**Background**

People who build small model aircraft, cars and robots need a cheap actuator that turns an arm to a commanded angle and holds it there. The product is a micro analog hobby servo of the 9 g class. It is sold in a bag, ready to fit.

**Goals**

- Hold 1.4 kg at a 10 mm arm (0.138 N m) in short stalls on 6 V, and 0.04 N m steadily.
- Turn through 180 degrees, at 600 deg/s or more without load on 6 V.
- Have as little play at the arm as the price allows.
- Weigh no more than 10 g without lead, arms and loose screws.
- Come with arms for one, two and four linkages of 0.8 mm wire, none reaching past 20 mm from the axis, and with the screws to fit them.
- Have a see-through blue case.

**Constraints**

- Mount: a panel opening of 23 x 12.5 mm and two 2 mm screws 27.8 mm apart. There is 18 mm of depth below the mounting face, and 16 mm above it to the output's tip.
- Output: takes customers' arms for the 4.8 mm, 20-tooth spline.
- Supply: 4.8 to 6 V, at most 3.6 W at stall.
- Command: pulses of 0.5 to 2.4 ms every 20 ms.
- Connection: a lead of at least 200 mm with a three-way socket for 0.64 mm square pins at 2.54 mm.
- Environment: -10 to +45 °C, in dry or damp air. No protection against water is asked for.
- Volume: 1,000,000 a year. This is a cheap product, and cost decides between workable solutions.
- Maker: a moulder and assembler of small plastic products. The closest it holds on a small moulded bore is about -0.02/+0.045 mm, after correcting the tool once.

# The design

**A narrow window for the ratio**

The load is 1.4 kg x 9.81 x 10 mm = 0.137 N m, taken as 0.138, and the speed is 600 deg/s, or 100 rpm. The price calls for a plain brushed motor. A 10 mm one, 8 mm over its flats, fits the 12.5 mm opening. On 6 V it gives 0.96 mN m and draws 0.6 A at stall, so its winding has 10 ohms. With 0.45 ohm of lead and bridge in circuit, that falls to 0.92 mN m.

I assume that four plastic meshes pass 65% of the torque. The torque then needs a ratio of at least 0.138 / (0.00092 x 0.65) = 231. The motor drives the free train at about 28,200 rpm, so the speed allows at most 282. I choose 254:1, from 47/9 x 41/9 x 26/8 x 23/7. It gives 0.15 N m at stall and 667 deg/s.

**Four meshes over a motor**

If each wheel had its own shaft in a row, the first and last axes would lie 5.3 + 3 x 5.6 = 22.1 mm apart. With half the motor at one end and the last wheel's radius at the other, that is over 30 mm, and the mounting screws are only 27.8 mm apart. I stack the wheels alternately on two axes instead: gears 1 and 3 on a steel pin, gear 2 and the output on the other axis. Motor and output are then only 10.9 mm apart.

Three meshes would save a gear. Each would need about 6.3:1, or 7 teeth on 44, and on the same centres the last module would drop from 0.373 to 0.22 mm. At the same face width, that raises the load per tooth section by half, so I keep four.

From the base up, the height is 1.05 mm of floor, 1.3 mm for components, 0.8 mm of board, 10.7 mm of motor and 1.05 mm of deck. The deck's top is at 14.9 mm. The gears and the output's bearing carry the roof to 26.7 mm, and the spline ends at 29.9 mm. The mounting face is at 16 mm.

**What the teeth carry**

At the rated torque and without losses, the meshes carry 0.6, 2.8, 10 and 32 N. At stall, with each mesh passing about 90%, the pinions push with 1.1, 4.3, 13 and 39 N. The teeth therefore grow toward the output: modules of 0.188, 0.224, 0.329 and 0.373 mm, on faces of 0.8, 1.1, 2.3 and 4.2 mm. Force over face and module comes to 7, 17, 17 and 25 MPa, before tooth shape and notch are counted.

All gears are injection moulded, since a million sets a year pay for precision inserts and metal gears would cost mass and money. The motor pinion and gear 1 are nylon. Gear 2 is acetal, which keeps its size and strength better in damp air. Gear 3 and the output gear are glass-filled nylon. The nylon first pair swells, so I mould it for centres of 5.26 mm and let it grow into the case's 5.3 mm.

The 1 mm pin needs support at both ends. The last mesh pushes on it with 39 / cos 25° = 43 N, 7.25 mm above its lower seat. Held only there, it would see about 3,200 MPa. With a second seat in the top cover, 9.55 mm from the first, a point load gives about 770 MPa, which hardened bearing steel takes.

**Sensing at the output**

A potentiometer on its own gear would add a mesh, and its play would enter the feedback. I put a bought 8.5 mm potentiometer straight under the output. Its 1.2 mm D shaft is pressed 3.6 mm into the output gear, 0.02 mm tight on the flat, so the wiper follows without lost motion at nominal size. A hole 0.03 mm over size, which the shop's limits allow, can lose that grip. How much tighter to mould the flat is to be worked out. Its brass bush is also the output's lower bearing.

The upper bearing is 2.2 mm long, through the turret's roof and a collar under it. A pushrod in the innermost hole, 5 mm out, pulls with 0.15 / 0.005 = 30 N at stall. In the worst direction, tooth and pushrod load the collar with about 73 N, and 73 / (4.85 x 2.2) is about 7 MPa. The lower bearing gets up to 23 N. That bends the shaft at the gear with 23 x 6.6 / 0.17, or about 900 MPa, so the shaft is 420 stainless steel, and the order asks for it hardened.

A lug on the output gear meets ribs in the turret 10 degrees beyond the travel at either end. It sits on a sector that never meshes.

**One deck for three axes**

Two half shells split lengthwise would put every shaft seat across a joint. I stack three parts instead. The middle case has a deck that holds the motor's nose, the pin and the potentiometer's bush, and one piece of mould steel sets their centres. The top cover closes the gear room and carries the mounting tabs. The bottom cover closes the board's room.

All three are clear blue polycarbonate, injection moulded with half a degree of draft and walls of mostly 1.05 mm. Beside the motor, 0.89 mm remains. Four 1.2 x 20 screws clamp the stack and form their threads in the top cover's corners.

The shop's bore limits set the running fits: 0.03 mm of play for gears on steel and 0.06 mm for the output's journal. Motor and potentiometer are centred by their noses and gripped by crush ribs, which take up their size scatter without extra screws.

**Board and lead**

An analog servo chip compares each pulse with the wiper's voltage and commands a separate H-bridge. That bridge is rated 1.8 A, against 0.6 A at stall. The board lies on the motor's end cap. The motor's tabs and three short wires from the potentiometer are soldered through it after both are seated, so stacked tolerances don't load the joints. The lead's three 1.2 mm cores leave through a notch at the bottom seam, where a ridge squeezes them by 0.2 mm. Below the notch the end wall is set back by 1 mm, so that the lead can fold down against it. The ridge stands on that wall's edge, and above it the middle case's end wall is 0.4 mm thicker, to back the lead. More would stop the potentiometer on its way in.

**Built from both ends**

The pinion is pressed on the motor. The pin goes into the deck, then potentiometer and motor are pressed up from below. Gears 1, 2 and 3 drop over pin and shaft with a grease that polycarbonate tolerates. The output gear is pressed on with an anvil under the shaft's tail, and the top cover follows. Then come the board with its lead, the bottom cover and the screws. Removing the same four screws gives access to the gears again.

Three nylon arms go in the bag, with one, two and four arms, together with two mounting screws and the arm's screw.

**Against the brief**

- Stall torque on 6 V: not shown. At room temperature it comes to 0.15 N m against 0.138, but the efficiency is an estimate, and below 59% the target is missed. At 45 °C the winding has 11 ohms, which leaves just 0.138 N m, and less as it warms. The efficiency must be measured and the ratio raised toward 282. On 4.8 V the servo gives only 0.12 N m.
- Steady 0.04 N m: to be tested. It takes about 0.15 A, or 0.15² x 10 = 0.23 W in the winding.
- Travel: to be tested together with the pulse range. The mechanism allows 180 degrees and 10 more at each end.
- Speed: met by calculation, 667 deg/s.
- Play: to be tested. I estimate 2.2 to 2.6 degrees, with 1 degree of scatter.
- Mass: not surely met. The modelled parts come to a little over 9 g of the 10 allowed, without the board's components, solder and grease. Those are to be added up, and the case's walls thinned if the sum is over.
- Arms: met. The longest reaches 17.9 mm, and the holes are 1 mm.
- See-through blue case: met.
- Mount: met in size, with a 22.5 x 12 mm body, 16 mm below the face and 13.9 mm above, but not shown with the lead on. The 1.2 mm lead is thicker than the 0.5 mm left lengthwise, and it leaves 5.7 mm above the base, so with a straight end wall, tilting the servo in, lead end first, would take √(22.5² + 5.7²) = 23.2 mm. With the wall set back by 1 mm below the notch, the lead folds down and the servo goes straight in, through 22.5 - 1 + 1.2 = 22.7 mm of the opening's 23. The fold is sharp, and fit and grip are to be tried. If it bulges by more than the 0.3 mm left, the wall must be set back further.
- Spline: met, 4.8 mm and 20 teeth.
- Power: met at room temperature, 6² / 10.45 = 3.4 W at stall against 3.6, but missed in the cold. At -10 °C the winding has about 8.8 ohms, and a stall takes 6² / 9.25 = 3.9 W. The board must limit the servo's current to 0.6 A.
- Pulse range: to be tested. The chip's pin order and timing values are still my assumptions, and need a bench trial before boards are ordered.
- Lead and socket: met, about 240 mm, three ways at 2.54 mm.
- Temperature and damp: to be tested, with wear of the glass-filled pair and bending of the 1.2 mm shaft.
- Volume: not shown. Every made plastic part is moulded, but cavities and assembly time for a million a year are to be worked out. Cost: not costed, and due before release.

I accept two weaknesses for the price. No brake holds the arm without power, and the seams have no gaskets.

I don't accept a third: nothing protects the winding in a long stall, and a jammed linkage could heat the servo until it burns someone. The motor's current must be cut in a long stall, and that need is missed. Stalled on 6 V, the winding takes 0.574² x 10 = 3.3 W, 14 times its steady 0.23 W. A resettable fuse would be the plainest cut-off, but with more than 1 ohm it would cost the 0.138 N m at room temperature, and at 45 °C the ratio of 254:1 leaves room for almost none. It has to be worked out whether, at a raised ratio, one of low enough resistance opens at the 0.46 A of a stall on 4.8 V, and at less once the winding is warm, or whether the board needs a timer instead. It is then to be tested that short stalls at 0.138 N m and a steady 0.15 A at 45 °C still pass.

The model below has no such cut-off and no 0.6 A limit, and I release it for tooling only with both.

design.py (build123d, millimetres) builds the pieces and their assembly, and ends with product, the parts list, where each made piece names the folder of its shop programs. Its other words: bodies: what moves as one, the first standing still; joins: how the copies of a body hold; joints: a tree, each at 0 in the pose drawn; couples: gears, screws, belts and cables; cables: drawn only; order: each copy with the way it comes from, and how far; show: about six seconds of the product at work; beside: lies by the product; yearly: how many are made in a year; spec: the ratings, loads, sizes and flows of such a product; drives: what moves each axis; tools: tool points with their payload; tolerances: datums, sizes and fits that matter, by piece. Part 1 of 2:

FILE: design.py
from math import acos, asin, atan, cos, degrees, pi, radians, sin, tan

from build123d import *


# ---- Case. Its own frame: x from the lead's end to the motor's, z from the base to the output
CASE_L, CASE_W, CORNER_R, EDGE_R = 22.5, 12, 0.5, 0.3
BOTTOM_H, MIDDLE_H, TOP_H, TURRET_H = 5.7, 10.3, 6.7, 4
WALL, DRAFT, INSIDE_R = 1.05, 0.5, 0.27
SEAM_Z = BOTTOM_H + MIDDLE_H
DECK_SUNK = 1.1  # below the middle case's upper rim
DECK_Z, ROOF_Z = SEAM_Z - DECK_SUNK, SEAM_Z + TOP_H + TURRET_H
TURRET_R, PIN_BOSS_R, TURRET_BLEND = 5.85, 3, 1.2
TAB_SPAN, TAB_T, TAB_PITCH, TAB_HOLE, TAB_SLOT = 32.2, 2.4, 27.8, 2.1, 1.3  # the usual mount of a 9 g servo, for 2 mm screws
SCREW_X, SCREW_Y, HEAD_NOTCH_R, HEAD_SEAT = 9.8, 4.55, 1.25, 1.1  # corner screws and the notches of their heads
POST_R, MIDDLE_POST_R = 1.5, 1.8  # round the screws, in the covers and in the middle case
CASE_SCREW_D, CASE_SCREW_L, SCREW_HOLE, SCREW_PILOT = 1.2, 20, 1.3, 1.0
LIP_H, LIP_T, LIP_L, LIP_PLAY, LIP_LEAD = 0.85, 0.9, 5.4, 0.02, 10  # lips that locate the top cover, with their lead-in angle
PEG_PLAY = 0.05  # of the tongue and the pegs that locate the bottom cover
PEG_W = 0.9  # the bottom cover's pegs leave the lead room between them
CORNERS = [(sx * SCREW_X, sy * SCREW_Y) for sx in (-1, 1) for sy in (-1, 1)]

# ---- Axes
OUTPUT_X = -5.3
CENTRES, MOTOR_CENTRES = 5.6, 5.3  # from the gear pin to the output and to the motor
PIN_X = OUTPUT_X + CENTRES
MOTOR_X = PIN_X + MOTOR_CENTRES
TRAVEL, OVERTRAVEL = 90, 10  # each way from centre; the lug meets its rib beyond the commanded end

# ---- Gear train, 254:1
SWELL = 0.04  # the first pair is nylon: it is moulded for centres this much shorter, and grows into them in room air
# Each mesh: pinion's teeth, wheel's teeth, pressure angle, profile shift, pinion's and wheel's addendum in modules, centres
MESHES = [(9, 47, 20, 0.7, 0.7, 1.25, MOTOR_CENTRES - SWELL), (9, 41, 22.5, 0.4, 0.85, 1.1, CENTRES),
          (8, 26, 22.5, 0.6, 0.8, 1.15, CENTRES), (7, 23, 25, 0.45, 0.8, 1.1, CENTRES)]
# Contact ratios in room air are 1.36, 1.35, 1.28 and 1.21, and 1.1 or more with all play taken up. At the rated torque the meshes carry
# 0.6, 2.8, 10 and 32 N. With notch and rim, the roots see up to 35 MPa in nylon, 43 in acetal and 79 in glass-filled nylon:
# 0.7 of what each bears in damp air
WIDTHS = [0.8, 1.1, 2.3, 4.2]  # of the wheels
BACKLASH, TIP_ROOM = 0.04, 0.045
ROOT_ROUND = 0.45  # the height of the round root, in modules
LEAD_IN = 0.2  # of the small bores
RUN, JOURNAL_PLAY = 0.03, 0.06  # play of a moulded bore on ground steel, and of the output's bearing
SNUG, TIGHT, FLAT_TIGHT = 0.01, 0.01, 0.02  # play of a locating seat, and interference of a press fit in a round hole and on a flat
BORE_BAND, PRESS_BAND = (-0.02, 0.045), (-0.035, 0.03)  # under and over size: the small bores, and the axle's hole
SEAT_BAND, JOURNAL_BAND = (-0.025, 0.05), (-0.055, 0.02)  # the large bores of the case, and the output's journal
SEAT_POSITION, FACE_PLACE, GEAR_PLACE = 0.1, 0.05, 0.04  # the zone of a seat's axis; plus or minus on the case's plane faces and on the gears'
FLOAT, WHEEL_GAP = 0.05, 0.3  # between faces that bear on each other, and between wheels that pass
PIN_D, PIN_L, PIN_SEAT_R, PIN_SKIN = 1, 14, 1.2, 0.6  # and the roof over the pin's seat
PIN_ROOM = 0.25  # over the pin's end, so that the cover seats on its rim
PIN_Z = ROOF_Z - PIN_SKIN - PIN_ROOM - PIN_L
KNURL, BITE = 0.1, 0.045  # the knurl's teeth, and how deep a knurl or a crush rib is pressed in
GATE_X, DIMPLE_D, DIMPLE = -2.9, 1.1, 0.3  # the wheels' gates lie sunk, outside the thrust faces
GEAR1_SEAT, GEAR2_SEAT_R, GEAR2_SEAT_X = 0.2, 2.3, 0.7  # bosses above the deck
GEAR1_Z = DECK_Z + GEAR1_SEAT + FLOAT
GEAR2_Z = GEAR1_Z + WIDTHS[0] + WHEEL_GAP
GEAR3_Z = GEAR2_Z + WIDTHS[1] + WHEEL_GAP
OUTPUT_Z = GEAR3_Z + WIDTHS[2] + WHEEL_GAP
COLLAR_Z = OUTPUT_Z + WIDTHS[3] + FLOAT  # the output's bearing hangs down to here
RIBS_Z = COLLAR_Z + 3 * FLOAT  # and the stop ribs and the pin's upper seat to here
GEAR2_SEAT = GEAR2_Z - FLOAT - DECK_Z
GEAR_H = [GEAR3_Z - FLOAT - GEAR1_Z, OUTPUT_Z - FLOAT - GEAR2_Z, RIBS_Z - FLOAT - GEAR3_Z]  # gears 1 to 3, wheel and pinion together
PINION_Z, PINION_H, PINION_HUB_D, PINION_HUB_H = DECK_Z - 0.5, 1.85, 2.4, 0.45  # the hub runs sunk in the deck, under gear 1's teeth

# ---- Output: the 4.8 mm, 20-tooth spline of micro servos
SPLINE_D, SPLINE_ROOT, SPLINE_TEETH, SPLINE_L, SPLINE_LEAD = 4.8, 4.35, 20, 3.2, 0.3
JOURNAL_D, COLLAR_R, HORN_PILOT, HORN_PILOT_DEPTH = 4.85, 3.45, 1.7, 4.6
LUG_R, LUG_ANGLE, RIB_ANGLE = 4.6, 3 * 360 / MESHES[3][1], 24  # the lug spans three teeth
GATE_FLAT, LUG_CHAMFER = 4.2, 0.2  # from the axis to the flat on the lug's back, and the chamfer on its upper edge
CORED_IN, CORED_OUT, CORED_DEPTH = 1.6, 2.6, 3  # ring under the wheel
# The potentiometer's 1.2 mm D shaft is the output's axle: its length in the gear, its flat's length and distance from the axis
AXLE_D, AXLE_SUNK, AXLE_FLAT_L, AXLE_FLAT = 1.2, 3.6, 2.6, 0.35

# ---- Motor, potentiometer and board
MOTOR_D, MOTOR_FLATS, CAN_L, CAP_L, SHAFT_D = 10, 8, 9.7, 1, 1
NOSE_D, NOSE_L, BUSH_D, CAN_FRONT, REAR_BOSS_D, COMMUTATOR_R = 3.4, 0.5, 2.4, 0.6, 3.2, 1
BUSH_PLAY = 0.02  # of the motor's and the potentiometer's shafts in their own bearings
MOTOR_TAB_Y, MOTOR_TAB_W, MOTOR_TAB_T = 3.1, 1.1, 0.25
POT_D, POT_H, POT_WALL, POT_FRONT, TRACK_T, WIPER_D = 8.5, 3.4, 0.6, 1.4, 0.6, 6
POT_BUSH_D, POT_PEG_D, POT_PEG_X, POT_PEG_H = 2.4, 1, -3.2, 0.8
LEG_Y, LEG_PITCH, LEG_W, LEG_L = 2.4, 1.4, 0.9, 1.6  # the potentiometer's solder tags
BOARD_L, BOARD_W, BOARD_T, BOARD_CORNER = 17.7, 9, 0.8, 1.4
BOARD_X = 0.15  # the board's middle; its lead end stands clear of the bottom cover's posts
MOTOR_TAB_HOLE, REAR_BOSS_HOLE = 1.2, 3.4
WIRE_D, WIRE_HOLE, WIRE_Y = 0.5, 0.6, 3.2  # the potentiometer's three wires and their holes in the board
WIRE_X = OUTPUT_X - 0.4
LEAD_PAD_X, LEAD_PAD_L, LEAD_PAD_PITCH = -6.7, 2.2, 1.6
UNDER_DECK = DECK_Z - WALL
POCKET = 0.22  # the motor's play at the pocket's mouth; the draft leaves 0.08 of it under the deck
CRUSH_W, CRUSH_LEAD, MOTOR_CRUSH_L = 1.05, 1, 4.5  # ribs that grip motor and potentiometer, and the length of their ramps
BOARD_TOP = UNDER_DECK - CAN_L - CAP_L
BOARD_ROOM = 0.3  # over the bottom cover's steps: more than motor, board and case stray together
PROUD = 0.7  # the motor's tabs past the board

# ---- Lead, and its JR socket: three ways at 2.54 mm for 0.64 mm square pins
CORE_D = 1.2
LEAD_NOTCH_W, PINCH = 3 * CORE_D + 0.1, 0.2  # the notch, and how far its ridge squeezes the lead
LEAD_FOLD, LEAD_BROW = 1, 0.4  # how far the end wall is set back below the notch, for the lead to fold down, and thickened above it
PLUG_L, PLUG_W, PLUG_H, PLUG_PITCH, PLUG_KEY_L, PLUG_KEY = 14.8, 8, 2.7, 2.54, 10.3, 0.7
WAY, PLUG_FRONT, CONTACT_BOX, CONTACT_L = 1.9, 0.8, 6.5, 12
PLUG_AT, PLUG_HEADING = (-38.9, 6.1, 0), 210
LEAD_WAY = [(-16, -5.2, 6.3, -110), (-21, -7.7, 7, -120), (-24, -15.8, 8.5, -110), (-21.7, -25, 10, -85), (-14.4, -34, 11, -50),
            (-3.7, -41, 11.5, -20), (9, -45.7, 10.5, 15), (19.5, -48.4, 8.5, 55), (28, -47.5, 6, 100), (35, -42.8, 4, 150),
            (41, -34.3, 2.5, 185), (48, -23.5, 1.5, 200), (53.4, -15.3, 1.5, 175), (55.4, -11, 2.2, 145), (53.2, -6.9, 3.2, 150),
            (46.3, -3.7, 7.5, 175), (38, -0.2, 12, 195), (29, 2.8, 14, 210), (20, 7, 14.5, 235), (10, 10.7, 13.5, 255),
            (-0.3, 13, 11, 260), (-10.5, 12.8, 8, 245), (-20.5, 11.5, 5, 225), (-30.5, 9.5, 2.4, 180)]

# ---- Horns and loose screws
HUB_R, HUB_H, ARM_T, TIP_R = 3.45, 4, 1.4, 2.1
SOCKET_DEPTH, SOCKET_TIGHT = 3, 0.03  # the horn pushes onto the spline with some 20 N
SINGLE_ARM, DOUBLE_ARM, CROSS_LONG, CROSS_SHORT = 15.8, 12, 14.6, 7  # from the axis to the last hole
LINK_HOLE, LINK_PITCH, HORN_SCREW_HOLE = 1, 2, 2.2
LOOSE_D, LOOSE_HEAD, LOOSE_HEAD_H, FLANGE_T, POINT_L, POINT_D = 2, 3.6, 1.7, 0.4, 0.9, 0.7
MOUNT_FLANGE, MOUNT_L, HORN_FLANGE = 5, 8, 6.2
HORN_SCREW_L, BLUNT_L = 5, 0.25  # it enters the output by two diameters

UP = (Align.CENTER, Align.CENTER, Align.MIN)
DOWN = (Align.CENTER, Align.CENTER, Align.MAX)


def polar(r, angle):
    return r * cos(angle), r * sin(angle)


def teeth(mesh, pinion, gap_toward_minus_x=False):
    """Involute outline of a mesh's pinion or wheel, with round roots. The pinion takes the shift, the wheel gives it up."""
    z1, z2, pressure_angle, shift, pinion_addendum, wheel_addendum, centres = mesh
    m, alpha = 2 * centres / (z1 + z2), radians(pressure_angle)
    z, x, addendum = (z1, shift, pinion_addendum) if pinion else (z2, -shift, wheel_addendum)
    pitch_r = m * z / 2
    base_r, tip_r = pitch_r * cos(alpha), pitch_r + m * (addendum + x)
    root_r = tip_r - m * (pinion_addendum + wheel_addendum) - TIP_ROOM
    foot_r = max(base_r, root_r + ROOT_ROUND * m)
    involute = lambda angle: tan(angle) - angle
    half = lambda r: (pi / 2 + 2 * x * tan(alpha)) / z - BACKLASH / 4 / pitch_r + involute(alpha) - involute(acos(base_r / r))
    flank = (foot_r, 0.6 * foot_r + 0.4 * tip_r, tip_r)
    with BuildSketch(mode=Mode.PRIVATE) as outline:
        with BuildLine():
            for k in range(z):
                a = (2 * k + (gap_toward_minus_x and z % 2 == 0)) * pi / z
                ThreePointArc([polar(r, a - half(r)) for r in flank])
                ThreePointArc([polar(tip_r, a + side * half(tip_r)) for side in (-1, 0, 1)])
                ThreePointArc([polar(r, a + half(r)) for r in flank])
                ThreePointArc(polar(foot_r, a + half(foot_r)), polar(root_r, a + pi / z), polar(foot_r, a + 2 * pi / z - half(foot_r)))
        make_face()
    return outline.sketch


def serration(tight=0.0):
    """The spline's outline; with an interference, the socket's."""
    step = 2 * pi / SPLINE_TEETH
    crest, root = (SPLINE_D - tight) / 2, (SPLINE_ROOT - tight) / 2
    with BuildSketch(mode=Mode.PRIVATE) as outline:
        Polygon([polar(r, (k + at) * step) for k in range(SPLINE_TEETH) for r, at in ((crest, -0.12), (crest, 0.12), (root, 0.4), (root, 0.6))], align=None)
    return outline.sketch


def sector(inner, outer, start, angle):
    with BuildSketch(mode=Mode.PRIVATE) as outline:
        Polygon((0, 0), polar(2 * outer, radians(start)), polar(2 * outer, radians(start + angle)), align=None)
        Circle(outer, mode=Mode.INTERSECT)
        Circle(inner, mode=Mode.SUBTRACT)
    return outline.sketch


def flatted(diameter, flats):
    """A circle with two flats across x: the motor and its pocket."""
    with BuildSketch(mode=Mode.PRIVATE) as outline:
        Circle(diameter / 2)
        Rectangle(flats, 2 * diameter, mode=Mode.INTERSECT)
        fillet(outline.vertices().filter_by(lambda v: abs(v.Y) > 0.1), 0.8)
    return outline.sketch


def corner_blocks(radius):
    """The case's four corners, from that radius inside each screw outward."""
    with BuildSketch(mode=Mode.PRIVATE) as outline:
        with GridLocations(2 * (SCREW_X + 3 - radius), 2 * (SCREW_Y + 3 - radius), 2, 2):
            RectangleRounded(6, 6, radius)
    return outline.sketch


def room(post_r=POST_R, wall=WALL):
    """The inside of each case part at its rim: the walls, and a post in each corner."""
    with BuildSketch(mode=Mode.PRIVATE) as outline:
        Rectangle(CASE_L - 2 * wall, CASE_W - 2 * wall)
        add(corner_blocks(post_r), mode=Mode.SUBTRACT)
    return outline.sketch


def drafted(outline, height):
    """A room on z = 0: its walls lean in by the draft, and meet each other and the ceiling in a radius."""
    with BuildPart(mode=Mode.PRIVATE) as prism:
        extrude(outline, amount=height)
        draft(prism.faces().filter_by(Axis.Z, reverse=True), Plane.XY, DRAFT)
        fillet(prism.edges().filter_by(lambda edge: edge.center().Z > 0.1), INSIDE_R)
    return prism.part


def turret(inset=0.0):
    """The turret over the output, and the boss over the gear pin."""
    with BuildSketch(mode=Mode.PRIVATE) as outline:
        with Locations((OUTPUT_X, 0)):
            Circle(TURRET_R - inset)
        with Locations((PIN_X, 0)):
            Circle(PIN_BOSS_R - inset)
        fillet(outline.vertices().filter_by(lambda v: abs(v.Y) > 0.1), TURRET_BLEND + inset)
    return outline.sketch


def lips(play=0.0):
    """On the middle case's end walls; with play, their pockets in the top cover, which open into the gear room."""
    inward = WALL if play else 0
    with BuildSketch(mode=Mode.PRIVATE) as outline:
        with GridLocations(CASE_L - 2 * WALL + LIP_T + play - inward, 0, 2, 1):
            RectangleRounded(LIP_T + play + inward, LIP_L + 2 * play, 0.3)
    return outline.sketch


def crush_rib(face, wall, length):
    """It hangs from z = 0 and reaches from the wall at x = wall into the face at x = face, with a ramp at its lower end."""
    crest = face - BITE
    with BuildPart(mode=Mode.PRIVATE) as rib:
        with BuildSketch():
            with Locations((crest, 0)):
                SlotOverall(wall - crest + CRUSH_W, CRUSH_W, align=(Align.MIN, Align.CENTER))
            with Locations((wall, 0)):
                Rectangle(2 * CRUSH_W, 2 * CRUSH_W, align=(Align.MIN, Align.CENTER), mode=Mode.SUBTRACT)
        extrude(amount=-length - CRUSH_LEAD)
        with BuildSketch(Plane.XZ):
            Polygon((crest - LEAD_IN, CRUSH_LEAD - length), (crest - LEAD_IN, -length - CRUSH_LEAD), (crest + LEAD_IN, -length - CRUSH_LEAD), align=None)
        extrude(amount=CRUSH_W, both=True, mode=Mode.SUBTRACT)
    return rib.part


def d_section(diameter, flat):
    """The axle's end, and its hole in the output gear."""
    with BuildSketch(mode=Mode.PRIVATE) as outline:
        Circle(diameter / 2)
        with Locations((flat, 0)):
            Rectangle(diameter, 2 * diameter, align=(Align.MIN, Align.CENTER), mode=Mode.SUBTRACT)
    return outline.sketch


def make_top_cover():
    """z = 0 is the rim, which lies on the middle case."""
    roof = TOP_H + TURRET_H
    with BuildPart() as cover:
        with BuildSketch():
            RectangleRounded(CASE_L, CASE_W, CORNER_R)
        extrude(amount=TOP_H, taper=DRAFT)
        fillet(cover.edges().group_by(Axis.Z)[-1], EDGE_R)
        with BuildSketch():
            RectangleRounded(TAB_SPAN, CASE_W, CORNER_R)
        extrude(amount=TAB_T, taper=DRAFT)
        with BuildSketch(Plane.XY.offset(TOP_H - 0.5)):
            add(turret())
        extrude(amount=TURRET_H + 0.5, taper=DRAFT)
        fillet(cover.edges().group_by(Axis.Z)[-1], EDGE_R)
        # Mounting holes, slotted to the ends
        with BuildSketch():
            with GridLocations(TAB_PITCH, 0, 2, 1):
                Circle(TAB_HOLE / 2)
            with GridLocations(TAB_SPAN, 0, 2, 1):
                Rectangle(TAB_SPAN - TAB_PITCH, TAB_SLOT)
        extrude(amount=TAB_T, mode=Mode.SUBTRACT)
        # Gear room
        add(drafted(room(), TOP_H - WALL), mode=Mode.SUBTRACT)
        with BuildSketch(Plane.XY.offset(TOP_H - WALL - 0.5)):
            add(turret(WALL))
        extrude(amount=TURRET_H + 0.5, taper=DRAFT, mode=Mode.SUBTRACT)
        fillet(cover.edges().filter_by_position(Axis.Z, roof - WALL - 0.01, roof - WALL + 0.01), INSIDE_R)
        extrude(lips(LIP_PLAY), amount=LIP_H + 0.1, taper=LIP_LEAD, mode=Mode.SUBTRACT)
        # Stop ribs and the pin's upper seat hang from the roof; three ribs tie the seat to the wall
        seat, collar = RIBS_Z - SEAM_Z, COLLAR_Z - SEAM_Z
        stop = 180 - TRAVEL - OVERTRAVEL - LUG_ANGLE / 2
        with BuildSketch(Plane.XY.offset(seat)):
            with Locations((OUTPUT_X, 0)):
                add([sector(COLLAR_R - 0.2, TURRET_R - WALL / 2, start, RIB_ANGLE) for start in (stop - RIB_ANGLE, -stop)])
            with Locations((PIN_X, 0)):
                Circle(PIN_SEAT_R)
                with PolarLocations(0, 3, -90, 270):
                    Rectangle(PIN_BOSS_R - WALL / 2, WALL, align=(Align.MIN, Align.CENTER))
        extrude(amount=roof - WALL - seat)
        with Locations((PIN_X, 0, seat)):
            Cylinder((PIN_D + SNUG) / 2, roof - PIN_SKIN - seat, align=UP, mode=Mode.SUBTRACT)
            Cone(PIN_D / 2 + LEAD_IN / 2, PIN_D / 2, LEAD_IN / 2, align=UP, mode=Mode.SUBTRACT)
        # The output's bearing: a collar under the roof, whose end is the wheel's thrust face
        with Locations((OUTPUT_X, 0, collar)):
            Cylinder(COLLAR_R, roof - WALL - collar, align=UP)
            Cylinder((JOURNAL_D + JOURNAL_PLAY) / 2, roof - collar, align=UP, mode=Mode.SUBTRACT)
            Cone(JOURNAL_D / 2 + LEAD_IN, JOURNAL_D / 2, LEAD_IN, align=UP, mode=Mode.SUBTRACT)
        # Pilot holes of the case screws, eased at the mouth
        with Locations(CORNERS):
            Cylinder(SCREW_PILOT / 2, HEAD_SEAT + CASE_SCREW_L + 0.55 - SEAM_Z, align=UP, mode=Mode.SUBTRACT)
            Cylinder(SCREW_HOLE / 2, CASE_SCREW_D, align=UP, mode=Mode.SUBTRACT)
    return cover.part


def make_middle_case():
    """z = 0 is the open rim; the deck closes the top."""
    deck, ceiling = DECK_Z - BOTTOM_H, UNDER_DECK - BOTTOM_H
    pin_seat = DECK_Z + GEAR1_SEAT - PIN_Z
    web_x = MOTOR_X - (MOTOR_FLATS + POCKET + WALL) / 2
    with BuildPart() as case:
        with BuildSketch():
            RectangleRounded(CASE_L, CASE_W, CORNER_R)
        extrude(amount=MIDDLE_H, taper=DRAFT)
        # The potentiometer's room and the motor's pocket, with a web between them
        with BuildSketch(mode=Mode.PRIVATE) as rooms:
            add(room(MIDDLE_POST_R))
            with Locations((MOTOR_X, 0)):
                Rectangle(CASE_L, CASE_W, align=(Align.MIN, Align.CENTER), mode=Mode.SUBTRACT)
                add(flatted(MOTOR_D + POCKET, MOTOR_FLATS + POCKET))
            with Locations((web_x, 0)):
                Rectangle(WALL, CASE_W, mode=Mode.SUBTRACT)
        add([drafted(face, ceiling) for face in rooms.faces()], mode=Mode.SUBTRACT)
        with BuildSketch(Plane.XY.offset(MIDDLE_H)):
            add(room(MIDDLE_POST_R, WALL + MIDDLE_H * tan(radians(DRAFT))))
        extrude(amount=-DECK_SUNK, mode=Mode.SUBTRACT)
        # The web runs on as a tongue into the bottom cover, and two lips enter the top cover
        with Locations((web_x, 0)):
            Box(WALL, CASE_W - 2 * WALL - 2 * PEG_PLAY, LIP_H, align=DOWN)
        chamfer(case.edges().group_by(Axis.Z)[0].filter_by(Axis.X), 0.3)
        with BuildSketch(Plane.XY.offset(MIDDLE_H)):
            add(lips())
        extrude(amount=LIP_H, taper=LIP_LEAD)
        # Motor and potentiometer are pressed up to the deck between crush ribs
        with Locations((MOTOR_X, 0, ceiling)):
            for across, first in ((MOTOR_FLATS, 0), (MOTOR_D, 90)):
                with PolarLocations(0, 2, first):
                    add(crush_rib(across / 2, (across + WALL) / 2, MOTOR_CRUSH_L))
        with Locations((OUTPUT_X, 0, ceiling)):
            for angle, wall in ((-60, CASE_W / 2), (60, CASE_W / 2), (180, CASE_L / 2 + OUTPUT_X - WALL / 2)):
                add(crush_rib(POT_D / 2, wall, POT_H), rotation=(0, 0, angle))
        # The end wall is thicker where it backs the lead, right up to the deck, so that the core can leave
        brow_x = WALL + LEAD_BROW - CASE_L / 2
        with BuildSketch(Plane.XZ):
            Polygon((-(CASE_L - WALL) / 2, 0), (brow_x, 0), (brow_x + ceiling * tan(radians(DRAFT)), ceiling + WALL / 2),
                    (-(CASE_L - WALL) / 2, ceiling + WALL / 2), align=None)
        extrude(amount=LEAD_NOTCH_W / 2 - PEG_PLAY, both=True)
        # The pin's boss carries gear 1; an open ring carries gear 2 and leaves room for gear 1's wheel
        with Locations((PIN_X, 0, deck + GEAR1_SEAT)):
            Cylinder(PIN_SEAT_R, pin_seat + WALL, align=DOWN)
        with BuildSketch(Plane.XY.offset(deck)):
            with Locations((OUTPUT_X, 0)):
                Circle(GEAR2_SEAT_R)
            with Locations((OUTPUT_X + GEAR2_SEAT_X, 0)):
                Rectangle(GEAR2_SEAT_R, 2 * GEAR2_SEAT_R, align=(Align.MIN, Align.CENTER), mode=Mode.SUBTRACT)
        extrude(amount=GEAR2_SEAT)
        # The pin is pressed to the floor of this seat; six flats grip it, so that the boss isn't stretched
        with BuildSketch(Plane.XY.offset(deck + GEAR1_SEAT)):
            with Locations((PIN_X, 0)):
                RegularPolygon((PIN_D - FLAT_TIGHT) / 2, 6, major_radius=False, rotation=30)
        extrude(amount=-pin_seat, mode=Mode.SUBTRACT)
        with Locations((PIN_X, 0, deck + GEAR1_SEAT)):
            Cone(PIN_D / 2 - 0.1, PIN_D / 2 + 0.15, 0.25, align=DOWN, mode=Mode.SUBTRACT)
        # Through the deck: the motor's nose, the potentiometer's bush, and the peg that clocks it
        for x, d in ((MOTOR_X, NOSE_D + SNUG), (OUTPUT_X, POT_BUSH_D + SNUG), (OUTPUT_X + POT_PEG_X, POT_PEG_D + RUN)):
            with Locations((x, 0, ceiling)):
                Cylinder(d / 2, WALL + GEAR2_SEAT, align=UP, mode=Mode.SUBTRACT)
                Cone((d + LEAD_IN) / 2, (d - LEAD_IN) / 2, LEAD_IN, align=UP, mode=Mode.SUBTRACT)
        with Locations(CORNERS):
            Cone(SCREW_HOLE / 2 + MIDDLE_H * tan(radians(DRAFT)), SCREW_HOLE / 2, MIDDLE_H, align=UP, mode=Mode.SUBTRACT)
    return case.part


def make_bottom_cover():
    """z = 0 is the rim, and the base is uppermost."""
    floor = BOTTOM_H - WALL
    ledge = BOTTOM_H - BOARD_TOP + BOARD_T + BOARD_ROOM
    peg_x, peg_y = -(CASE_L - 3 * WALL) / 2, SCREW_Y - MIDDLE_POST_R - PEG_W / 2
    fold_x = LEAD_FOLD - CASE_L / 2
    with BuildPart() as cover:
        with BuildSketch():
            RectangleRounded(CASE_L, CASE_W, CORNER_R)
        extrude(amount=BOTTOM_H, taper=DRAFT)
        fillet(cover.edges().group_by(Axis.Z)[-1], EDGE_R)
        with BuildSketch(mode=Mode.PRIVATE) as tray:
            add(room())
            with Locations((peg_x, 0)):
                Rectangle(WALL, CASE_W, mode=Mode.SUBTRACT)
            with Locations((MOTOR_X, 0)):
                add(flatted(MOTOR_D + POCKET, MOTOR_FLATS + POCKET))
        add(drafted(tray.sketch, floor), mode=Mode.SUBTRACT)
        # Steps over the screw heads; they stop the board, and with it the motor, if a knock shifts it
        with BuildSketch(Plane.XY.offset(ledge)):
            add(corner_blocks(HEAD_NOTCH_R + WALL))
            Rectangle(CASE_L - WALL, CASE_W - WALL, mode=Mode.INTERSECT)
        extrude(amount=floor - ledge)
        # Two pegs enter the middle case
        with BuildSketch():
            with Locations((peg_x + PEG_PLAY / 2, 0)), GridLocations(0, 2 * peg_y - PEG_PLAY, 1, 2):
                RectangleRounded(WALL - PEG_PLAY, PEG_W - PEG_PLAY, 0.3)
        extrude(amount=-LIP_H)
        chamfer(cover.edges().group_by(Axis.Z)[0], 0.2)
        # Notches for the screw heads, and the lead's notch with the ridge that grips it
        with BuildSketch(Plane.XY.offset(BOTTOM_H - HEAD_SEAT)):
            add(corner_blocks(HEAD_NOTCH_R))
        extrude(amount=HEAD_SEAT, mode=Mode.SUBTRACT)
        with Locations(CORNERS):
            Cylinder(SCREW_HOLE / 2, BOTTOM_H, align=UP, mode=Mode.SUBTRACT)
        # From the notch to the base, the wall is set back for the folded lead
        with BuildSketch(Plane.XZ):
            Polygon((-CASE_L, 0), (3 * WALL - CASE_L / 2, 0), (3 * WALL - CASE_L / 2, CORE_D), (fold_x, CORE_D),
                    (fold_x + (BOTTOM_H - CORE_D) * tan(radians(DRAFT)), BOTTOM_H), (-CASE_L, BOTTOM_H), align=None)
        extrude(amount=LEAD_NOTCH_W / 2, both=True, mode=Mode.SUBTRACT)
        with Locations((fold_x + 1.7 * PINCH, 0, CORE_D + PINCH / 2)):
            Cylinder(3 * PINCH / 2, LEAD_NOTCH_W, rotation=(90, 0, 0))
    return cover.part


def eased_pinion(outline, height):
    """The teeth's upper ends are chamfered, to slide into mesh."""
    tip_r = max(Vector(v).length for v in outline.vertices())
    with BuildPart(mode=Mode.PRIVATE) as pinion:
        extrude(outline, amount=height)
        Cone(tip_r - 0.12 + height, tip_r - 0.12, height, align=UP, mode=Mode.INTERSECT)
    return pinion.part


def make_motor_pinion():
    with BuildPart() as pinion:
        add(eased_pinion(teeth(MESHES[0], pinion=True), PINION_H))
        Cylinder(PINION_HUB_D / 2, PINION_HUB_H, align=UP)
        Cylinder((SHAFT_D - TIGHT) / 2, PINION_H, align=UP, mode=Mode.SUBTRACT)
        Cone(SHAFT_D / 2 + 0.1, SHAFT_D / 2 - 0.1, LEAD_IN, align=UP, mode=Mode.SUBTRACT)
    return pinion.part


def compound_gear(k, shaft_d, on_pin):
    """The wheel of mesh k under the pinion of the next"""
    with BuildPart() as gear:
        extrude(teeth(MESHES[k], False, on_pin), amount=WIDTHS[k])
        add(eased_pinion(teeth(MESHES[k + 1], True, on_pin), GEAR_H[k]))
        Cylinder((shaft_d + RUN) / 2, GEAR_H[k], align=UP, mode=Mode.SUBTRACT)
        Cone(shaft_d / 2 + LEAD_IN, shaft_d / 2, LEAD_IN, align=UP, mode=Mode.SUBTRACT)
        with Locations((GATE_X, 0)):
            Cone(DIMPLE_D / 2, (DIMPLE_D - DIMPLE) / 2, DIMPLE, align=UP, mode=Mode.SUBTRACT)
    return gear.part


def make_gear_1():
    return compound_gear(0, PIN_D, on_pin=True)


def make_gear_2():
    return compound_gear(1, AXLE_D, on_pin=False)


def make_gear_3():
    return compound_gear(2, PIN_D, on_pin=True)


def make_output_gear():
    """z = 0 is the wheel's underside."""
    width = WIDTHS[3]
    roof = ROOF_Z - OUTPUT_Z
    tip = roof + SPLINE_L
    round_l = AXLE_SUNK - AXLE_FLAT_L + LEAD_IN
    with BuildPart() as gear:
        # Spline, with a lead-in
        with BuildSketch(Plane.XY.offset(roof)):
            add(serration())
        extrude(amount=SPLINE_L)
        with Locations((0, 0, tip)):
            Cone(SPLINE_D / 2 - SPLINE_LEAD + SPLINE_L, SPLINE_D / 2 - SPLINE_LEAD, SPLINE_L, align=DOWN, mode=Mode.INTERSECT)
        # Journal and wheel; the stop lug stands on a solid sector that never meshes
        Cylinder(JOURNAL_D / 2, roof, align=UP)
        extrude(teeth(MESHES[3], pinion=False), amount=width)
        extrude(sector(COLLAR_R + 0.1, LUG_R, 180 - LUG_ANGLE / 2, LUG_ANGLE), amount=roof - WALL - 2 * FLOAT)
        # A flat keeps the gate's stub off the turret's wall
        with Locations((-GATE_FLAT, 0)):
            Box(LUG_R, 2 * LUG_R, roof, align=(Align.MAX, Align.CENTER, Align.MIN), mode=Mode.SUBTRACT)
        # The lug's back is chamfered to pass the radius under the roof
        chamfer(gear.faces().sort_by(Axis.X)[0].edges().sort_by(Axis.Z)[-1], LUG_CHAMFER)
        # The wheel is cored from below to an even wall
        with BuildSketch():
            Circle(CORED_OUT)
            Circle(CORED_IN, mode=Mode.SUBTRACT)
        extrude(amount=CORED_DEPTH, mode=Mode.SUBTRACT)
        fillet(gear.edges(Select.LAST).group_by(Axis.Z)[-1], 0.4)
        # It is pressed onto the axle, down to the floor of this D hole: a round pilot, then a ramp up to the flat
        extrude(d_section(AXLE_D - TIGHT, AXLE_FLAT - FLAT_TIGHT), amount=AXLE_SUNK, mode=Mode.SUBTRACT)
        Cylinder((AXLE_D - TIGHT) / 2, round_l, align=UP, mode=Mode.SUBTRACT)
        Cone(AXLE_D / 2 + LEAD_IN, AXLE_D / 2 - 0.1, LEAD_IN + 0.1, align=UP, mode=Mode.SUBTRACT)
        with Locations((0, 0, round_l)):
            Cone((AXLE_D - TIGHT) / 2, AXLE_FLAT - 0.1, 2 * LEAD_IN, align=UP, mode=Mode.SUBTRACT)
        # The horn screw's pilot hole
        with Locations((0, 0, tip)):
            CounterSinkHole(HORN_PILOT / 2, LOOSE_D / 2, HORN_PILOT_DEPTH, 90)
        fillet(gear.edges(Select.LAST).group_by(Axis.Z)[0], INSIDE_R)
    return gear.part


def arm(length, root_r):
    """One arm of a horn along +x: straight flanks from its root circle to its round tip."""
    lean = pi / 2 - asin((root_r - TIP_R) / length)
    (x0, y0), (x1, y1) = polar(root_r, lean), polar(TIP_R, lean)
    with BuildSketch(mode=Mode.PRIVATE) as outline:
        with BuildLine():
            Polyline((length + x1, y1), (x0, y0), (0, 0), (x0, -y0), (length + x1, -y1))
            ThreePointArc((length + x1, -y1), (length + TIP_R, 0), (length + x1, y1))
        make_face()
    return outline.sketch


def horn(arms, root_r):
    """Arms, as (heading, length), on a hub whose socket fits the spline. z = 0 is the face away from the servo."""
    with BuildPart() as part:
        with BuildSketch() as plate:
            Circle(root_r)
            for heading, length in arms:
                add(arm(length, root_r), rotation=heading)
            if len(arms) > 2:
                fillet(plate.vertices().sort_by_distance((0, 0, 0))[:4], 2)
        extrude(amount=ARM_T)
        Cylinder(HUB_R, HUB_H, align=UP)
        fillet(part.edges().group_by(Axis.Z)[-1], EDGE_R)
        with BuildSketch(Plane.XY.offset(HUB_H)):
            add(serration(SOCKET_TIGHT))
        extrude(amount=-SOCKET_DEPTH, mode=Mode.SUBTRACT)
        with Locations((0, 0, HUB_H)):
            Cone(SPLINE_ROOT / 2 - 0.1, SPLINE_D / 2 + 0.15, 0.45, align=DOWN, mode=Mode.SUBTRACT)
        with BuildSketch():
            Circle(HORN_SCREW_HOLE / 2)
            for heading, length in arms:
                count = int((length - HUB_R - 1.4 * LINK_HOLE) / LINK_PITCH) + 1
                with Locations([polar(length - k * LINK_PITCH, radians(heading)) for k in range(count)]):
                    Circle(LINK_HOLE / 2)
        extrude(amount=HUB_H, mode=Mode.SUBTRACT)
    return part.part


def make_single_horn():
    return horn([(0, SINGLE_ARM)], HUB_R)


def make_double_horn():
    return horn([(0, DOUBLE_ARM), (180, DOUBLE_ARM)], HUB_R)


def make_cross_horn():
    return horn([(0, CROSS_LONG), (90, CROSS_SHORT), (180, CROSS_LONG), (270, CROSS_SHORT)], TIP_R)


def make_board():
    """The parts' side is uppermost; it faces the base once fitted."""
    with BuildPart() as board:
        with BuildSketch() as outline:
            with Locations((BOARD_X, 0)):
                Rectangle(BOARD_L, BOARD_W)
            chamfer(outline.vertices(), BOARD_CORNER)
            with Locations((MOTOR_X, 0)):
                Circle(REAR_BOSS_HOLE / 2, mode=Mode.SUBTRACT)
                with GridLocations(0, 2 * MOTOR_TAB_Y, 1, 2):
                    Circle(MOTOR_TAB_HOLE / 2, mode=Mode.SUBTRACT)
            with Locations((WIRE_X, WIRE_Y)), GridLocations(LEG_PITCH, 0, 3, 1):
                Circle(WIRE_HOLE / 2, mode=Mode.SUBTRACT)
        extrude(amount=BOARD_T)
    return board.part


# ---- Bought parts. The motor's and the potentiometer's z = 0 is the face that lies against the deck
def make_motor():
    """Drawn can with its two magnets"""
    with BuildPart() as can:
        extrude(flatted(MOTOR_D, MOTOR_FLATS), amount=-CAN_L)
        fillet(can.edges().group_by(Axis.Z)[-1], 0.4)
        with Locations((0, 0, -CAN_L)):
            Cylinder(3.5, CAN_L - CAN_FRONT, align=UP, mode=Mode.SUBTRACT)
        Hole(BUSH_D / 2)
        with PolarLocations(2.7, 4, start_angle=45):
            Hole(0.45)
    return can.part


def make_motor_bush():
    with BuildPart() as bush:  # front bearing, whose nose centres the motor in the deck
        Cylinder(NOSE_D / 2, NOSE_L, align=UP)
        chamfer(bush.edges().group_by(Axis.Z)[-1], 0.05)
        Cylinder(BUSH_D / 2, CAN_FRONT, align=DOWN)
        Hole((SHAFT_D + BUSH_PLAY) / 2)
    return bush.part


def make_motor_cap():
    with BuildPart() as cap:  # brush holder and rear bearing
        with BuildSketch(Plane.XY.offset(-CAN_L)):
            add(flatted(MOTOR_D, MOTOR_FLATS))
        extrude(amount=-CAP_L)
        with Locations((0, 0, -CAN_L)):
            Cylinder(REAR_BOSS_D / 2, CAP_L + 1.2, align=DOWN)
            Cylinder((SHAFT_D + BUSH_PLAY) / 2, CAP_L + 0.6, align=DOWN, mode=Mode.SUBTRACT)
            with GridLocations(0, 2 * MOTOR_TAB_Y, 1, 2):
                Box(MOTOR_TAB_W, MOTOR_TAB_T, CAP_L, align=DOWN, mode=Mode.SUBTRACT)
        chamfer(cap.edges().group_by(Axis.Z)[0], 0.3)
    return cap.part


def make_motor_tab():
    """Solder tab, and its brush on the commutator"""
    with BuildPart() as tab:
        with Locations((0, MOTOR_TAB_Y, -CAN_L)):
            Box(MOTOR_TAB_W, MOTOR_TAB_T, CAP_L + BOARD_T + PROUD, align=DOWN)
            Box(MOTOR_TAB_W, MOTOR_TAB_T, 1.2, align=UP)
        chamfer(tab.edges().group_by(Axis.Z)[0].filter_by(Axis.Y), 0.3)
        with Locations((0, COMMUTATOR_R, 0.4 - CAN_L)):
            Box(MOTOR_TAB_T, MOTOR_TAB_Y - COMMUTATOR_R, 0.8, align=(Align.CENTER, Align.MIN, Align.MIN))
    return tab.part


def make_motor_rotor():
    """Three-pole armature, commutator and shaft, which is knurled where the pinion's hub sits"""
    with BuildPart() as rotor:
        with BuildSketch(Plane.XY.offset(-1.4)):
            Circle(3.3)
            with PolarLocations(3, 3):
                Rectangle(2.4, 0.8, mode=Mode.SUBTRACT)
        extrude(amount=-6)
        with Locations((0, 0, -0.65)):
            Cylinder(COMMUTATOR_R, CAN_L - 0.7, align=DOWN)
        with Locations((0, 0, -CAN_L - CAP_L - 0.5)):
            Cylinder(SHAFT_D / 2, PINION_Z + PINION_H - BOARD_TOP + 0.6, align=UP)
        chamfer(rotor.edges().group_by(Axis.Z)[-1], 0.1)
        with BuildSketch(Plane.XY.offset(PINION_Z - UNDER_DECK)):
            with PolarLocations((SHAFT_D - TIGHT) / 2 + BITE - KNURL, 12):
                RegularPolygon(KNURL, 4)
        extrude(amount=PINION_HUB_H)
    return rotor.part


def make_potentiometer():
    """A cup, with the peg that clocks it"""
    with BuildPart() as pot:
        Cylinder(POT_D / 2, POT_H, align=DOWN)
        chamfer(pot.edges().group_by(Axis.Z)[-1], 0.3)
        with Locations((0, 0, -POT_FRONT)):
            Cylinder(POT_D / 2 - POT_WALL, POT_H, align=DOWN, mode=Mode.SUBTRACT)
        Hole(POT_BUSH_D / 2)
        with Locations((POT_PEG_X, 0)):
            Cylinder(POT_PEG_D / 2, POT_PEG_H, align=UP)
        chamfer(pot.edges().group_by(Axis.Z)[-1], LEAD_IN)
    return pot.part


def make_potentiometer_bush():
    with BuildPart() as bush:  # the output's lower bearing, whose nose centres the potentiometer in the deck
        with Locations((0, 0, -POT_FRONT)):
            Cylinder(POT_BUSH_D / 2, POT_FRONT + WALL, align=UP)
        chamfer(bush.edges().group_by(Axis.Z)[-1], LEAD_IN)
        Hole((AXLE_D + BUSH_PLAY) / 2)
    return bush.part


def make_potentiometer_track():
    with BuildPart() as track:  # it closes the cup and carries the tags
        with Locations((0, 0, -POT_H)):
            Cylinder(POT_D / 2 - POT_WALL, TRACK_T, align=UP)
        Hole((AXLE_D + JOURNAL_PLAY) / 2)
    return track.part


def make_potentiometer_rotor():
    """The axle with the wiper's disc; its tail stands out for the anvil that backs it when the gear is pressed on"""
    tip = OUTPUT_Z + AXLE_SUNK - UNDER_DECK
    with BuildPart() as rotor:
        with BuildSketch(Plane.XY.offset(tip)):
            add(d_section(AXLE_D, AXLE_FLAT))
        extrude(amount=-AXLE_FLAT_L)
        chamfer(rotor.edges().group_by(Axis.Z)[-1], 0.15)
        with Locations((0, 0, -POT_H - LEAD_IN)):
            Cylinder(AXLE_D / 2, POT_H + LEAD_IN + tip - AXLE_FLAT_L, align=UP)
        with Locations((0, 0, -POT_FRONT - 2 * FLOAT)):
            Cylinder(WIPER_D / 2, POT_H - POT_FRONT - TRACK_T - 4 * FLOAT, align=DOWN)
    return rotor.part


def make_potentiometer_leg():
    with BuildPart() as leg:
        Box(LEG_W, MOTOR_TAB_T, LEG_L, align=DOWN)
        chamfer(leg.edges().group_by(Axis.Z)[0].filter_by(Axis.Y), LEAD_IN)
    return leg.part


def make_gear_pin():
    with BuildPart() as pin:
        Cylinder(PIN_D / 2, PIN_L, align=UP)
        chamfer(pin.edges().filter_by(GeomType.CIRCLE), PIN_D / 10)
    return pin.part


def cross_screw(d, length, tip_d, point, head_d, head_h, flange_d=0.0):
    """A tapping screw with a cross-recessed pan head, which may stand on a flange."""
    with BuildPart() as screw:
        Cylinder(head_d / 2, head_h, align=UP)
        fillet(screw.edges().group_by(Axis.Z)[-1], 0.42 * head_h)
        if flange_d:
            Cylinder(flange_d / 2, FLANGE_T, align=UP)
        Cylinder(d / 2, length - point, align=DOWN)
        with Locations((0, 0, -length)):
            Cone(tip_d / 2, d / 2, point, align=UP)
        with BuildSketch(Plane.XZ, Plane.YZ):
            Polygon((0.3 * head_d, head_h), (-0.3 * head_d, head_h), (-0.1 * head_d, 0.3 * head_h), (0.1 * head_d, 0.3 * head_h), align=None)
        extrude(amount=0.07 * head_d, both=True, mode=Mode.SUBTRACT)
    return screw.part


def make_case_screw():
    return cross_screw(CASE_SCREW_D, CASE_SCREW_L, 0.24, 0.96, 2.3, 1)


def make_mounting_screw():
    return cross_screw(LOOSE_D, MOUNT_L, POINT_D, POINT_L, LOOSE_HEAD, LOOSE_HEAD_H, MOUNT_FLANGE)


def make_horn_screw():
    return cross_screw(LOOSE_D, HORN_SCREW_L, LOOSE_D - 2 * BLUNT_L, BLUNT_L, LOOSE_HEAD, LOOSE_HEAD_H, HORN_FLANGE)


def make_socket():
    with BuildPart() as socket:
        Box(PLUG_L, PLUG_W, PLUG_H, align=(Align.MIN, Align.CENTER, Align.MIN))
        with BuildSketch(Plane.YZ.offset(PLUG_L)):
            with Locations((-PLUG_W / 2, PLUG_H), (PLUG_W / 2, PLUG_H)):
                RegularPolygon(PLUG_KEY, 4)
        extrude(amount=-PLUG_KEY_L, mode=Mode.SUBTRACT)
        with GridLocations(0, PLUG_PITCH, 1, 3):  # ways, pin entries and latch windows
            with Locations((0, 0, PLUG_H / 2)):
                Box(PLUG_L - PLUG_FRONT, WAY, WAY, align=(Align.MIN, Align.CENTER, Align.CENTER), mode=Mode.SUBTRACT)
                Box(PLUG_L, 1, 1, align=(Align.MIN, Align.CENTER, Align.CENTER), mode=Mode.SUBTRACT)
            with Locations((PLUG_L - PLUG_FRONT - CONTACT_BOX, 0, 0)):
                Box(2, WAY, PLUG_H / 2, align=(Align.MIN, Align.CENTER, Align.MIN), mode=Mode.SUBTRACT)
                Box(0.8, WAY, 0.8, align=(Align.MAX, Align.CENTER, Align.MIN))
    return socket.part


def make_socket_contact():
    """Its mouth is at x = 0; behind the box lie the wire's crimp and the insulation's"""
    back = (Align.MAX, Align.CENTER, Align.CENTER)
    with BuildPart() as contact:
        Box(CONTACT_BOX, WAY - 0.05, WAY - 0.05, align=back)
        Box(CONTACT_L - 2, 0.9, 0.9, align=back)
        Box(CONTACT_BOX - 0.3, 1.3, 1.3, align=back, mode=Mode.SUBTRACT)
        with BuildSketch(Plane.YZ.offset(-CONTACT_L)):
            Circle(CORE_D / 2 + 0.25)
        extrude(amount=2.3)
        with BuildSketch(Plane.YZ.offset(-CONTACT_L)):
            Circle(CORE_D / 2)
        extrude(amount=1.8, mode=Mode.SUBTRACT)
    return contact.part


# ---- Places
SERVO = Location((0, 0, CASE_W / 2), (90, 0, 0))
PLUG = Location(PLUG_AT, (0, 0, PLUG_HEADING))
FLIP = Rot(180, 0, 0)
OUT, BACK = [0, -1, 0], [0, 1, 0]


def inside(x, y, z):
    """A place in the case's frame."""
    return SERVO * Pos(x, y, z)


def point(place):
    return [round(v, 3) for v in place.position]


def lying(x, y, heading, flange_d, shank):
    tilt = atan((flange_d - LOOSE_D) / 2 / shank)
    return Pos(x, y, flange_d / 2 * cos(tilt)) * Rot(0, 0, heading) * Rot(0, degrees(tilt) - 90, 0)


def core(side):
    """One core of the lead, from its pad to its contact: -1 brown, 0 red, 1 orange."""
    notch = BOTTOM_H - CORE_D / 2
    along_plug = list(polar(1, radians(PLUG_HEADING))) + [0]
    way = [(point(inside(LEAD_PAD_X + LEAD_PAD_L / 2 - 0.2, -side * LEAD_PAD_PITCH, BOARD_TOP + CORE_D / 2)), [-1, 0, 0]),
           *[(point(inside(-(CASE_L - k * WALL) / 2, -side * CORE_D, notch)), [-1, 0, 0]) for k in (3, 1)]]
    middle = [inside(-CASE_L / 2, 0, notch).position, *(Vector(row[:3]) for row in LEAD_WAY), (PLUG * Pos(0, 0, PLUG_H / 2)).position]
    for before, here, after, row in zip(middle, middle[1:], middle[2:], LEAD_WAY):
        ahead = ((here - before).normalized() + (after - here).normalized()).normalized()
        left = Vector(0, 0, 1).cross(ahead).normalized()
        across = left * cos(radians(row[3])) + ahead.cross(left) * sin(radians(row[3]))
        way.append(([round(v, 2) for v in here + across * side * CORE_D], [round(v, 3) for v in ahead]))
    for x in (0, PLUG_L - PLUG_FRONT - CONTACT_L + 1.8):
        way.append((point(PLUG * Pos(x, -side * PLUG_PITCH, PLUG_H / 2)), along_plug))
    return [["case", at, heading] for at, heading in way]


def wire(k):
    """One wire of the potentiometer, from its tag across the room into its hole in the board."""
    tag = inside(OUTPUT_X + k * LEG_PITCH, LEG_Y - (MOTOR_TAB_T + WIRE_D) / 2, UNDER_DECK - POT_H - LEG_L / 2)
    return [["case", point(place), BACK] for place in (tag, inside(WIRE_X + k * LEG_PITCH, -WIRE_Y, BOARD_TOP))]

if __name__ == "__main__":
    case_screw, mounting_screw, contact = make_case_screw(), make_mounting_screw(), make_socket_contact()
    tab, leg = make_motor_tab(), make_potentiometer_leg()
    motor, pot = inside(MOTOR_X, 0, UNDER_DECK), inside(OUTPUT_X, 0, UNDER_DECK)
    assembly = Compound(children=[
        inside(0, 0, BOTTOM_H) * make_middle_case(),  # Middle case-1
        inside(0, 0, SEAM_Z) * make_top_cover(),  # Top cover-1
        inside(0, 0, BOTTOM_H) * FLIP * make_bottom_cover(),  # Bottom cover-1
        *[inside(x, y, HEAD_SEAT) * FLIP * case_screw for x, y in CORNERS],  # Case screw
        inside(PIN_X, 0, PIN_Z) * make_gear_pin(),  # Gear pin-1
        inside(MOTOR_X, 0, PINION_Z) * make_motor_pinion(),  # Motor pinion-1
        inside(PIN_X, 0, GEAR1_Z) * make_gear_1(),  # First gear-1
        inside(OUTPUT_X, 0, GEAR2_Z) * make_gear_2(),  # Second gear-1
        inside(PIN_X, 0, GEAR3_Z) * make_gear_3(),  # Third gear-1
        inside(OUTPUT_X, 0, OUTPUT_Z) * make_output_gear(),  # Output gear-1
        motor * make_motor(),  # Motor-1
        motor * make_motor_bush(),  # Motor bush-1
        motor * make_motor_cap(),  # Motor cap-1
        *[motor * Rot(0, 0, angle) * tab for angle in (0, 180)],  # Motor tab
        motor * make_motor_rotor(),  # Motor rotor-1
        pot * make_potentiometer(),  # Potentiometer-1
        pot * make_potentiometer_bush(),  # Potentiometer bush-1
        pot * make_potentiometer_track(),  # Potentiometer track-1
        pot * make_potentiometer_rotor(),  # Potentiometer rotor-1
        *[pot * Pos(k * LEG_PITCH, LEG_Y, -POT_H) * leg for k in (-1, 0, 1)],  # Potentiometer leg
        inside(0, 0, BOARD_TOP) * FLIP * make_board(),  # Circuit board-1
        PLUG * make_socket(),  # Socket-1
        *[PLUG * Pos(PLUG_L - PLUG_FRONT, k * PLUG_PITCH, PLUG_H / 2) * contact for k in (-1, 0, 1)],  # Socket contact
        Location((-65.5, -86.5, 0), (0, 0, -56.5)) * make_single_horn(),  # Single horn-1
        Location((-23.9, -72.2, 0), (0, 0, -4.5)) * make_double_horn(),  # Double horn-1
        Location((-39.7, -54.8, 0), (0, 0, -2)) * make_cross_horn(),  # Cross horn-1
        lying(-52.9, -73.5, 147, MOUNT_FLANGE, MOUNT_L - POINT_L) * mounting_screw,  # Mounting screw-1
        lying(-47.2, -78.2, 171, MOUNT_FLANGE, MOUNT_L - POINT_L) * mounting_screw,  # Mounting screw-2
        lying(-37.1, -78.3, 154, HORN_FLANGE, HORN_SCREW_L - BLUNT_L) * make_horn_screw(),  # Horn screw-1
    ])

MOTOR = "brushed DC motor M10, 6 V, 30000 rpm, 0.96 mN m and 0.6 A at stall, knurled 1 mm shaft"
POT = "servo potentiometer 5k, 8.5 mm round, 240 deg, with bush, 1.2 mm D shaft of hardened 420 stainless steel, and solder tags"
SOCKET = "JR servo socket, 3-way 2.54 mm, with crimp contacts, 3 A"
BLUE, WHITE = "#0c36c8 clear plastic", "#e9e6ea plastic"
MOTOR_PARTS = ["Motor-1", "Motor bush-1", "Motor cap-1", "Motor tab-1", "Motor tab-2", "Motor rotor-1"]
POT_PARTS = ["Potentiometer-1", "Potentiometer bush-1", "Potentiometer track-1", "Potentiometer rotor-1", *[f"Potentiometer leg-{k}" for k in (1, 2, 3)]]
SPARES = ["Single horn-1", "Double horn-1", "Cross horn-1", "Mounting screw-1", "Mounting screw-2", "Horn screw-1"]


def hinge(name, body, x, z, **more):
    return {"name": name, "type": "hinge", "on": "case", "moves": body, "at": point(inside(x, 0, z)), "axis": OUT, **more}


def mesh_couple(k, follows, drive, pinion, wheel):
    return {"follows": follows, "drive": drive, "ratio": -MESHES[k][1] / MESHES[k][0], "between": [pinion, wheel]}


def tapping_thread(length):
    return [{"male": True, "d": LOOSE_D, "pitch": -0.6, "from": [0, 0, 0], "to": [0, 0, -length]}]


def round_fit(x, z, d, band, **more):
    """A bore or a journal on the piece's axis at x, and how far it may lie under and over its size."""
    return {"at": [x, 0, z], "d": d, "size": list(band), **more}


def plane_fit(x, z, place=FACE_PLACE):
    """A thrust face or a flat of the pin's seat, and how far it may lie off its place."""
    return {"at": [x, 0, z], "place": place}


def gear_tolerances(k, shaft_d):
    return {"features": [round_fit(0, GEAR_H[k] / 2, shaft_d + RUN, BORE_BAND), plane_fit(shaft_d / 2 + 0.1, GEAR_H[k], GEAR_PLACE)]}


product = {
    "name": "Micro analog hobby servo",
    "yearly": 1000000,
    "pieces": {
        "Top cover": {"folder": "top_cover", "material": "PC", "finish": BLUE},
        "Middle case": {"folder": "middle_case", "material": "PC", "finish": BLUE},
        "Bottom cover": {"folder": "bottom_cover", "material": "PC", "finish": BLUE},
        "Motor pinion": {"folder": "motor_pinion", "material": "PA6", "finish": WHITE},
        "First gear": {"folder": "first_gear", "material": "PA6", "finish": WHITE},
        "Second gear": {"folder": "second_gear", "material": "acetal (POM)", "finish": WHITE},
        "Third gear": {"folder": "third_gear", "material": "PA6-GF30", "finish": WHITE},
        "Output gear": {"folder": "output_gear", "material": "PA6-GF30", "finish": WHITE},
        "Single horn": {"folder": "single_horn", "material": "PA6", "finish": WHITE},
        "Double horn": {"folder": "double_horn", "material": "PA6", "finish": WHITE},
        "Cross horn": {"folder": "cross_horn", "material": "PA6", "finish": WHITE},
        "Circuit board": {"folder": "circuit_board", "material": "FR4", "finish": "green plastic"},
        "Gear pin": {"bought": f"steel axle pin {PIN_D} x {PIN_L}, hardened and ground", "material": "bearing steel 100Cr6", "finish": "steel", "grams": 0.09},
        "Case screw": {"bought": f"TAPPING {CASE_SCREW_D}x{CASE_SCREW_L}", "finish": "nickel"},
        "Mounting screw": {"bought": "flange-head tapping screw 2 x 8, cross recess", "material": "steel", "finish": "nickel", "grams": 0.3, "threads": tapping_thread(MOUNT_L)},
        "Horn screw": {"bought": "flange-head tapping screw 2 x 5, blunt, cross recess", "material": "steel", "finish": "nickel", "grams": 0.25, "threads": tapping_thread(HORN_SCREW_L)},
        "Motor": {"bought": MOTOR, "material": "steel", "finish": "zinc steel", "grams": 2.1},
        "Motor bush": {"bought": MOTOR, "material": "sintered bronze", "finish": "brass"},
        "Motor cap": {"bought": MOTOR, "material": "PA6", "finish": "black plastic", "grams": 0.15},
        "Motor tab": {"bought": MOTOR, "material": "brass C260", "finish": "tin"},
        "Motor rotor": {"bought": MOTOR, "material": "steel", "finish": "steel", "grams": 1.3},
        "Potentiometer": {"bought": POT, "material": "PA6", "finish": "black plastic"},
        "Potentiometer bush": {"bought": POT, "material": "brass C360", "finish": "brass"},
        "Potentiometer track": {"bought": POT, "material": "phenolic laminate", "finish": "#5a3420 plastic"},
        "Potentiometer rotor": {"bought": POT, "material": "stainless steel 420", "finish": "steel", "grams": 0.17},
        "Potentiometer leg": {"bought": POT, "material": "brass C260", "finish": "tin"},
        "Socket": {"bought": SOCKET, "material": "PA6", "finish": "black plastic", "grams": 0.2},
        "Socket contact": {"bought": SOCKET, "material": "phosphor bronze", "finish": "gold", "grams": 0.06},
    },
    # Gears and their seats come from precision moulds, whose core pins are corrected after the first shots
    "tolerances": {
        "Motor pinion": {"features": [round_fit(0, PINION_H / 2, SHAFT_D - TIGHT, BORE_BAND)]},
        "First gear": gear_tolerances(0, PIN_D),
        "Second gear": gear_tolerances(1, AXLE_D),
        "Third gear": gear_tolerances(2, PIN_D),
        "Output gear": {
            "features": [round_fit(0, AXLE_SUNK / 4, AXLE_D - TIGHT, PRESS_BAND),
                         round_fit(0, WIDTHS[3] + 1, JOURNAL_D, JOURNAL_BAND),
                         plane_fit(COLLAR_R - 0.5, WIDTHS[3], GEAR_PLACE)]},
        "Top cover": {  # from its rim and the output's bearing
            "datums": [[0, (CASE_W - WALL) / 2, 0], [OUTPUT_X, (JOURNAL_D + JOURNAL_PLAY) / 2, TOP_H + TURRET_H - 1]],
            "features": [round_fit(OUTPUT_X, TOP_H + TURRET_H - 1, JOURNAL_D + JOURNAL_PLAY, SEAT_BAND),
                         round_fit(PIN_X, RIBS_Z - SEAM_Z + 1, PIN_D + SNUG, BORE_BAND, position=SEAT_POSITION),
                         plane_fit(OUTPUT_X + COLLAR_R - 0.5, COLLAR_Z - SEAM_Z),
                         plane_fit(PIN_X + PIN_SEAT_R - 0.3, RIBS_Z - SEAM_Z)]},
        "Middle case": {  # from its upper rim and the seat of the potentiometer's bush
            "datums": [[0, (CASE_W - WALL) / 2, MIDDLE_H], [OUTPUT_X, (POT_BUSH_D + SNUG) / 2, DECK_Z - BOTTOM_H - WALL / 2]],
            "features": [round_fit(OUTPUT_X, DECK_Z - BOTTOM_H - WALL / 2, POT_BUSH_D + SNUG, SEAT_BAND),
                         round_fit(MOTOR_X, DECK_Z - BOTTOM_H - WALL / 2, NOSE_D + SNUG, SEAT_BAND, position=SEAT_POSITION),
                         plane_fit(PIN_X + (PIN_D - FLAT_TIGHT) / 2, UNDER_DECK - BOTTOM_H),
                         plane_fit(PIN_X + PIN_SEAT_R - 0.3, DECK_Z + GEAR1_SEAT - BOTTOM_H),
                         plane_fit(OUTPUT_X - GEAR2_SEAT_R + 0.5, DECK_Z + GEAR2_SEAT - BOTTOM_H)]},
    },
    "bodies": {
        "case": ["Middle case-1"],
        "output": ["Output gear-1", "Potentiometer rotor-1"],
        "third gear": ["Third gear-1"],
        "second gear": ["Second gear-1"],
        "first gear": ["First gear-1"],
        "rotor": ["Motor rotor-1", "Motor pinion-1"],
    },
    "joins": [  # the pinion sits on the shaft's knurl, and the output gear on the axle's flat
        ["Motor pinion-1", "Motor rotor-1", "press"],
        ["Output gear-1", "Potentiometer rotor-1", "press"],
        *[[copy, "Middle case-1", "press"] for copy in ("Gear pin-1", "Motor-1", "Potentiometer-1")],
        *[[copy, "Circuit board-1", "solder"] for copy in ("Motor tab-1", "Motor tab-2")],
    ],
    "joints": [
        hinge("output", "output", OUTPUT_X, ROOF_Z, range=[-TRAVEL, TRAVEL]),
        hinge("third gear", "third gear", PIN_X, GEAR3_Z),
        hinge("second gear", "second gear", OUTPUT_X, GEAR2_Z),  # it rides on the output's axle, and its turns are counted from the case
        hinge("first gear", "first gear", PIN_X, GEAR1_Z),
        hinge("motor", "rotor", MOTOR_X, UNDER_DECK),
    ],
    "couples": [
        mesh_couple(3, "third gear", "output", "Third gear-1", "Output gear-1"),
        mesh_couple(2, "second gear", "third gear", "Second gear-1", "Third gear-1"),
        mesh_couple(1, "first gear", "second gear", "First gear-1", "Second gear-1"),
        mesh_couple(0, "motor", "first gear", "Motor pinion-1", "First gear-1"),
    ],
    # On 6 V, through 0.45 ohm of lead and bridge, the stalled motor gives 0.92 mN m: x 254 x 0.65 = 0.15 N m. It drives the free train at 28200 rpm: 667 deg/s.
    "drives": [{"joint": "output", "by": ["Motor-1", "Motor rotor-1"], "rated": 0.138, "peak": 0.15, "speed": 667, "brake": False}],
    "tools": [{"on": "Output gear-1", "at": point(inside(OUTPUT_X + 10, 0, ROOF_Z + SPLINE_L)), "payload_kg": 1.4}],
    # Supply: one rail, 4.8 to 6 V and 0.6 A at stall, from the controller through the socket: red to J1.2, brown back from J1.1.
    # Command: a pulse of 0.5 to 2.4 ms every 20 ms on orange, to J1.3 and through R1 to the servo chip U1.
    # Motor: driven both ways by U1 through the 1.8 A H-bridge U2 and its two tabs in the board (M1); its back-EMF returns to U1 through R5.
    # Sensor: the potentiometer's three tags, on three wires to the board (RV1): its track on U1's regulator, its wiper to U1.
    # There is no brake and no stop button: the drive ends with the pulses or the supply.
    "cables": [{"d": CORE_D, "finish": colour, "through": core(side)} for side, colour in ((-1, "#5e2b26 plastic"), (0, "#b81f1a plastic"), (1, "#e2732a plastic"))]
    + [{"d": WIRE_D, "finish": colour, "through": wire(k)} for k, colour in ((-1, "black plastic"), (0, "white plastic"), (1, "red plastic"))],
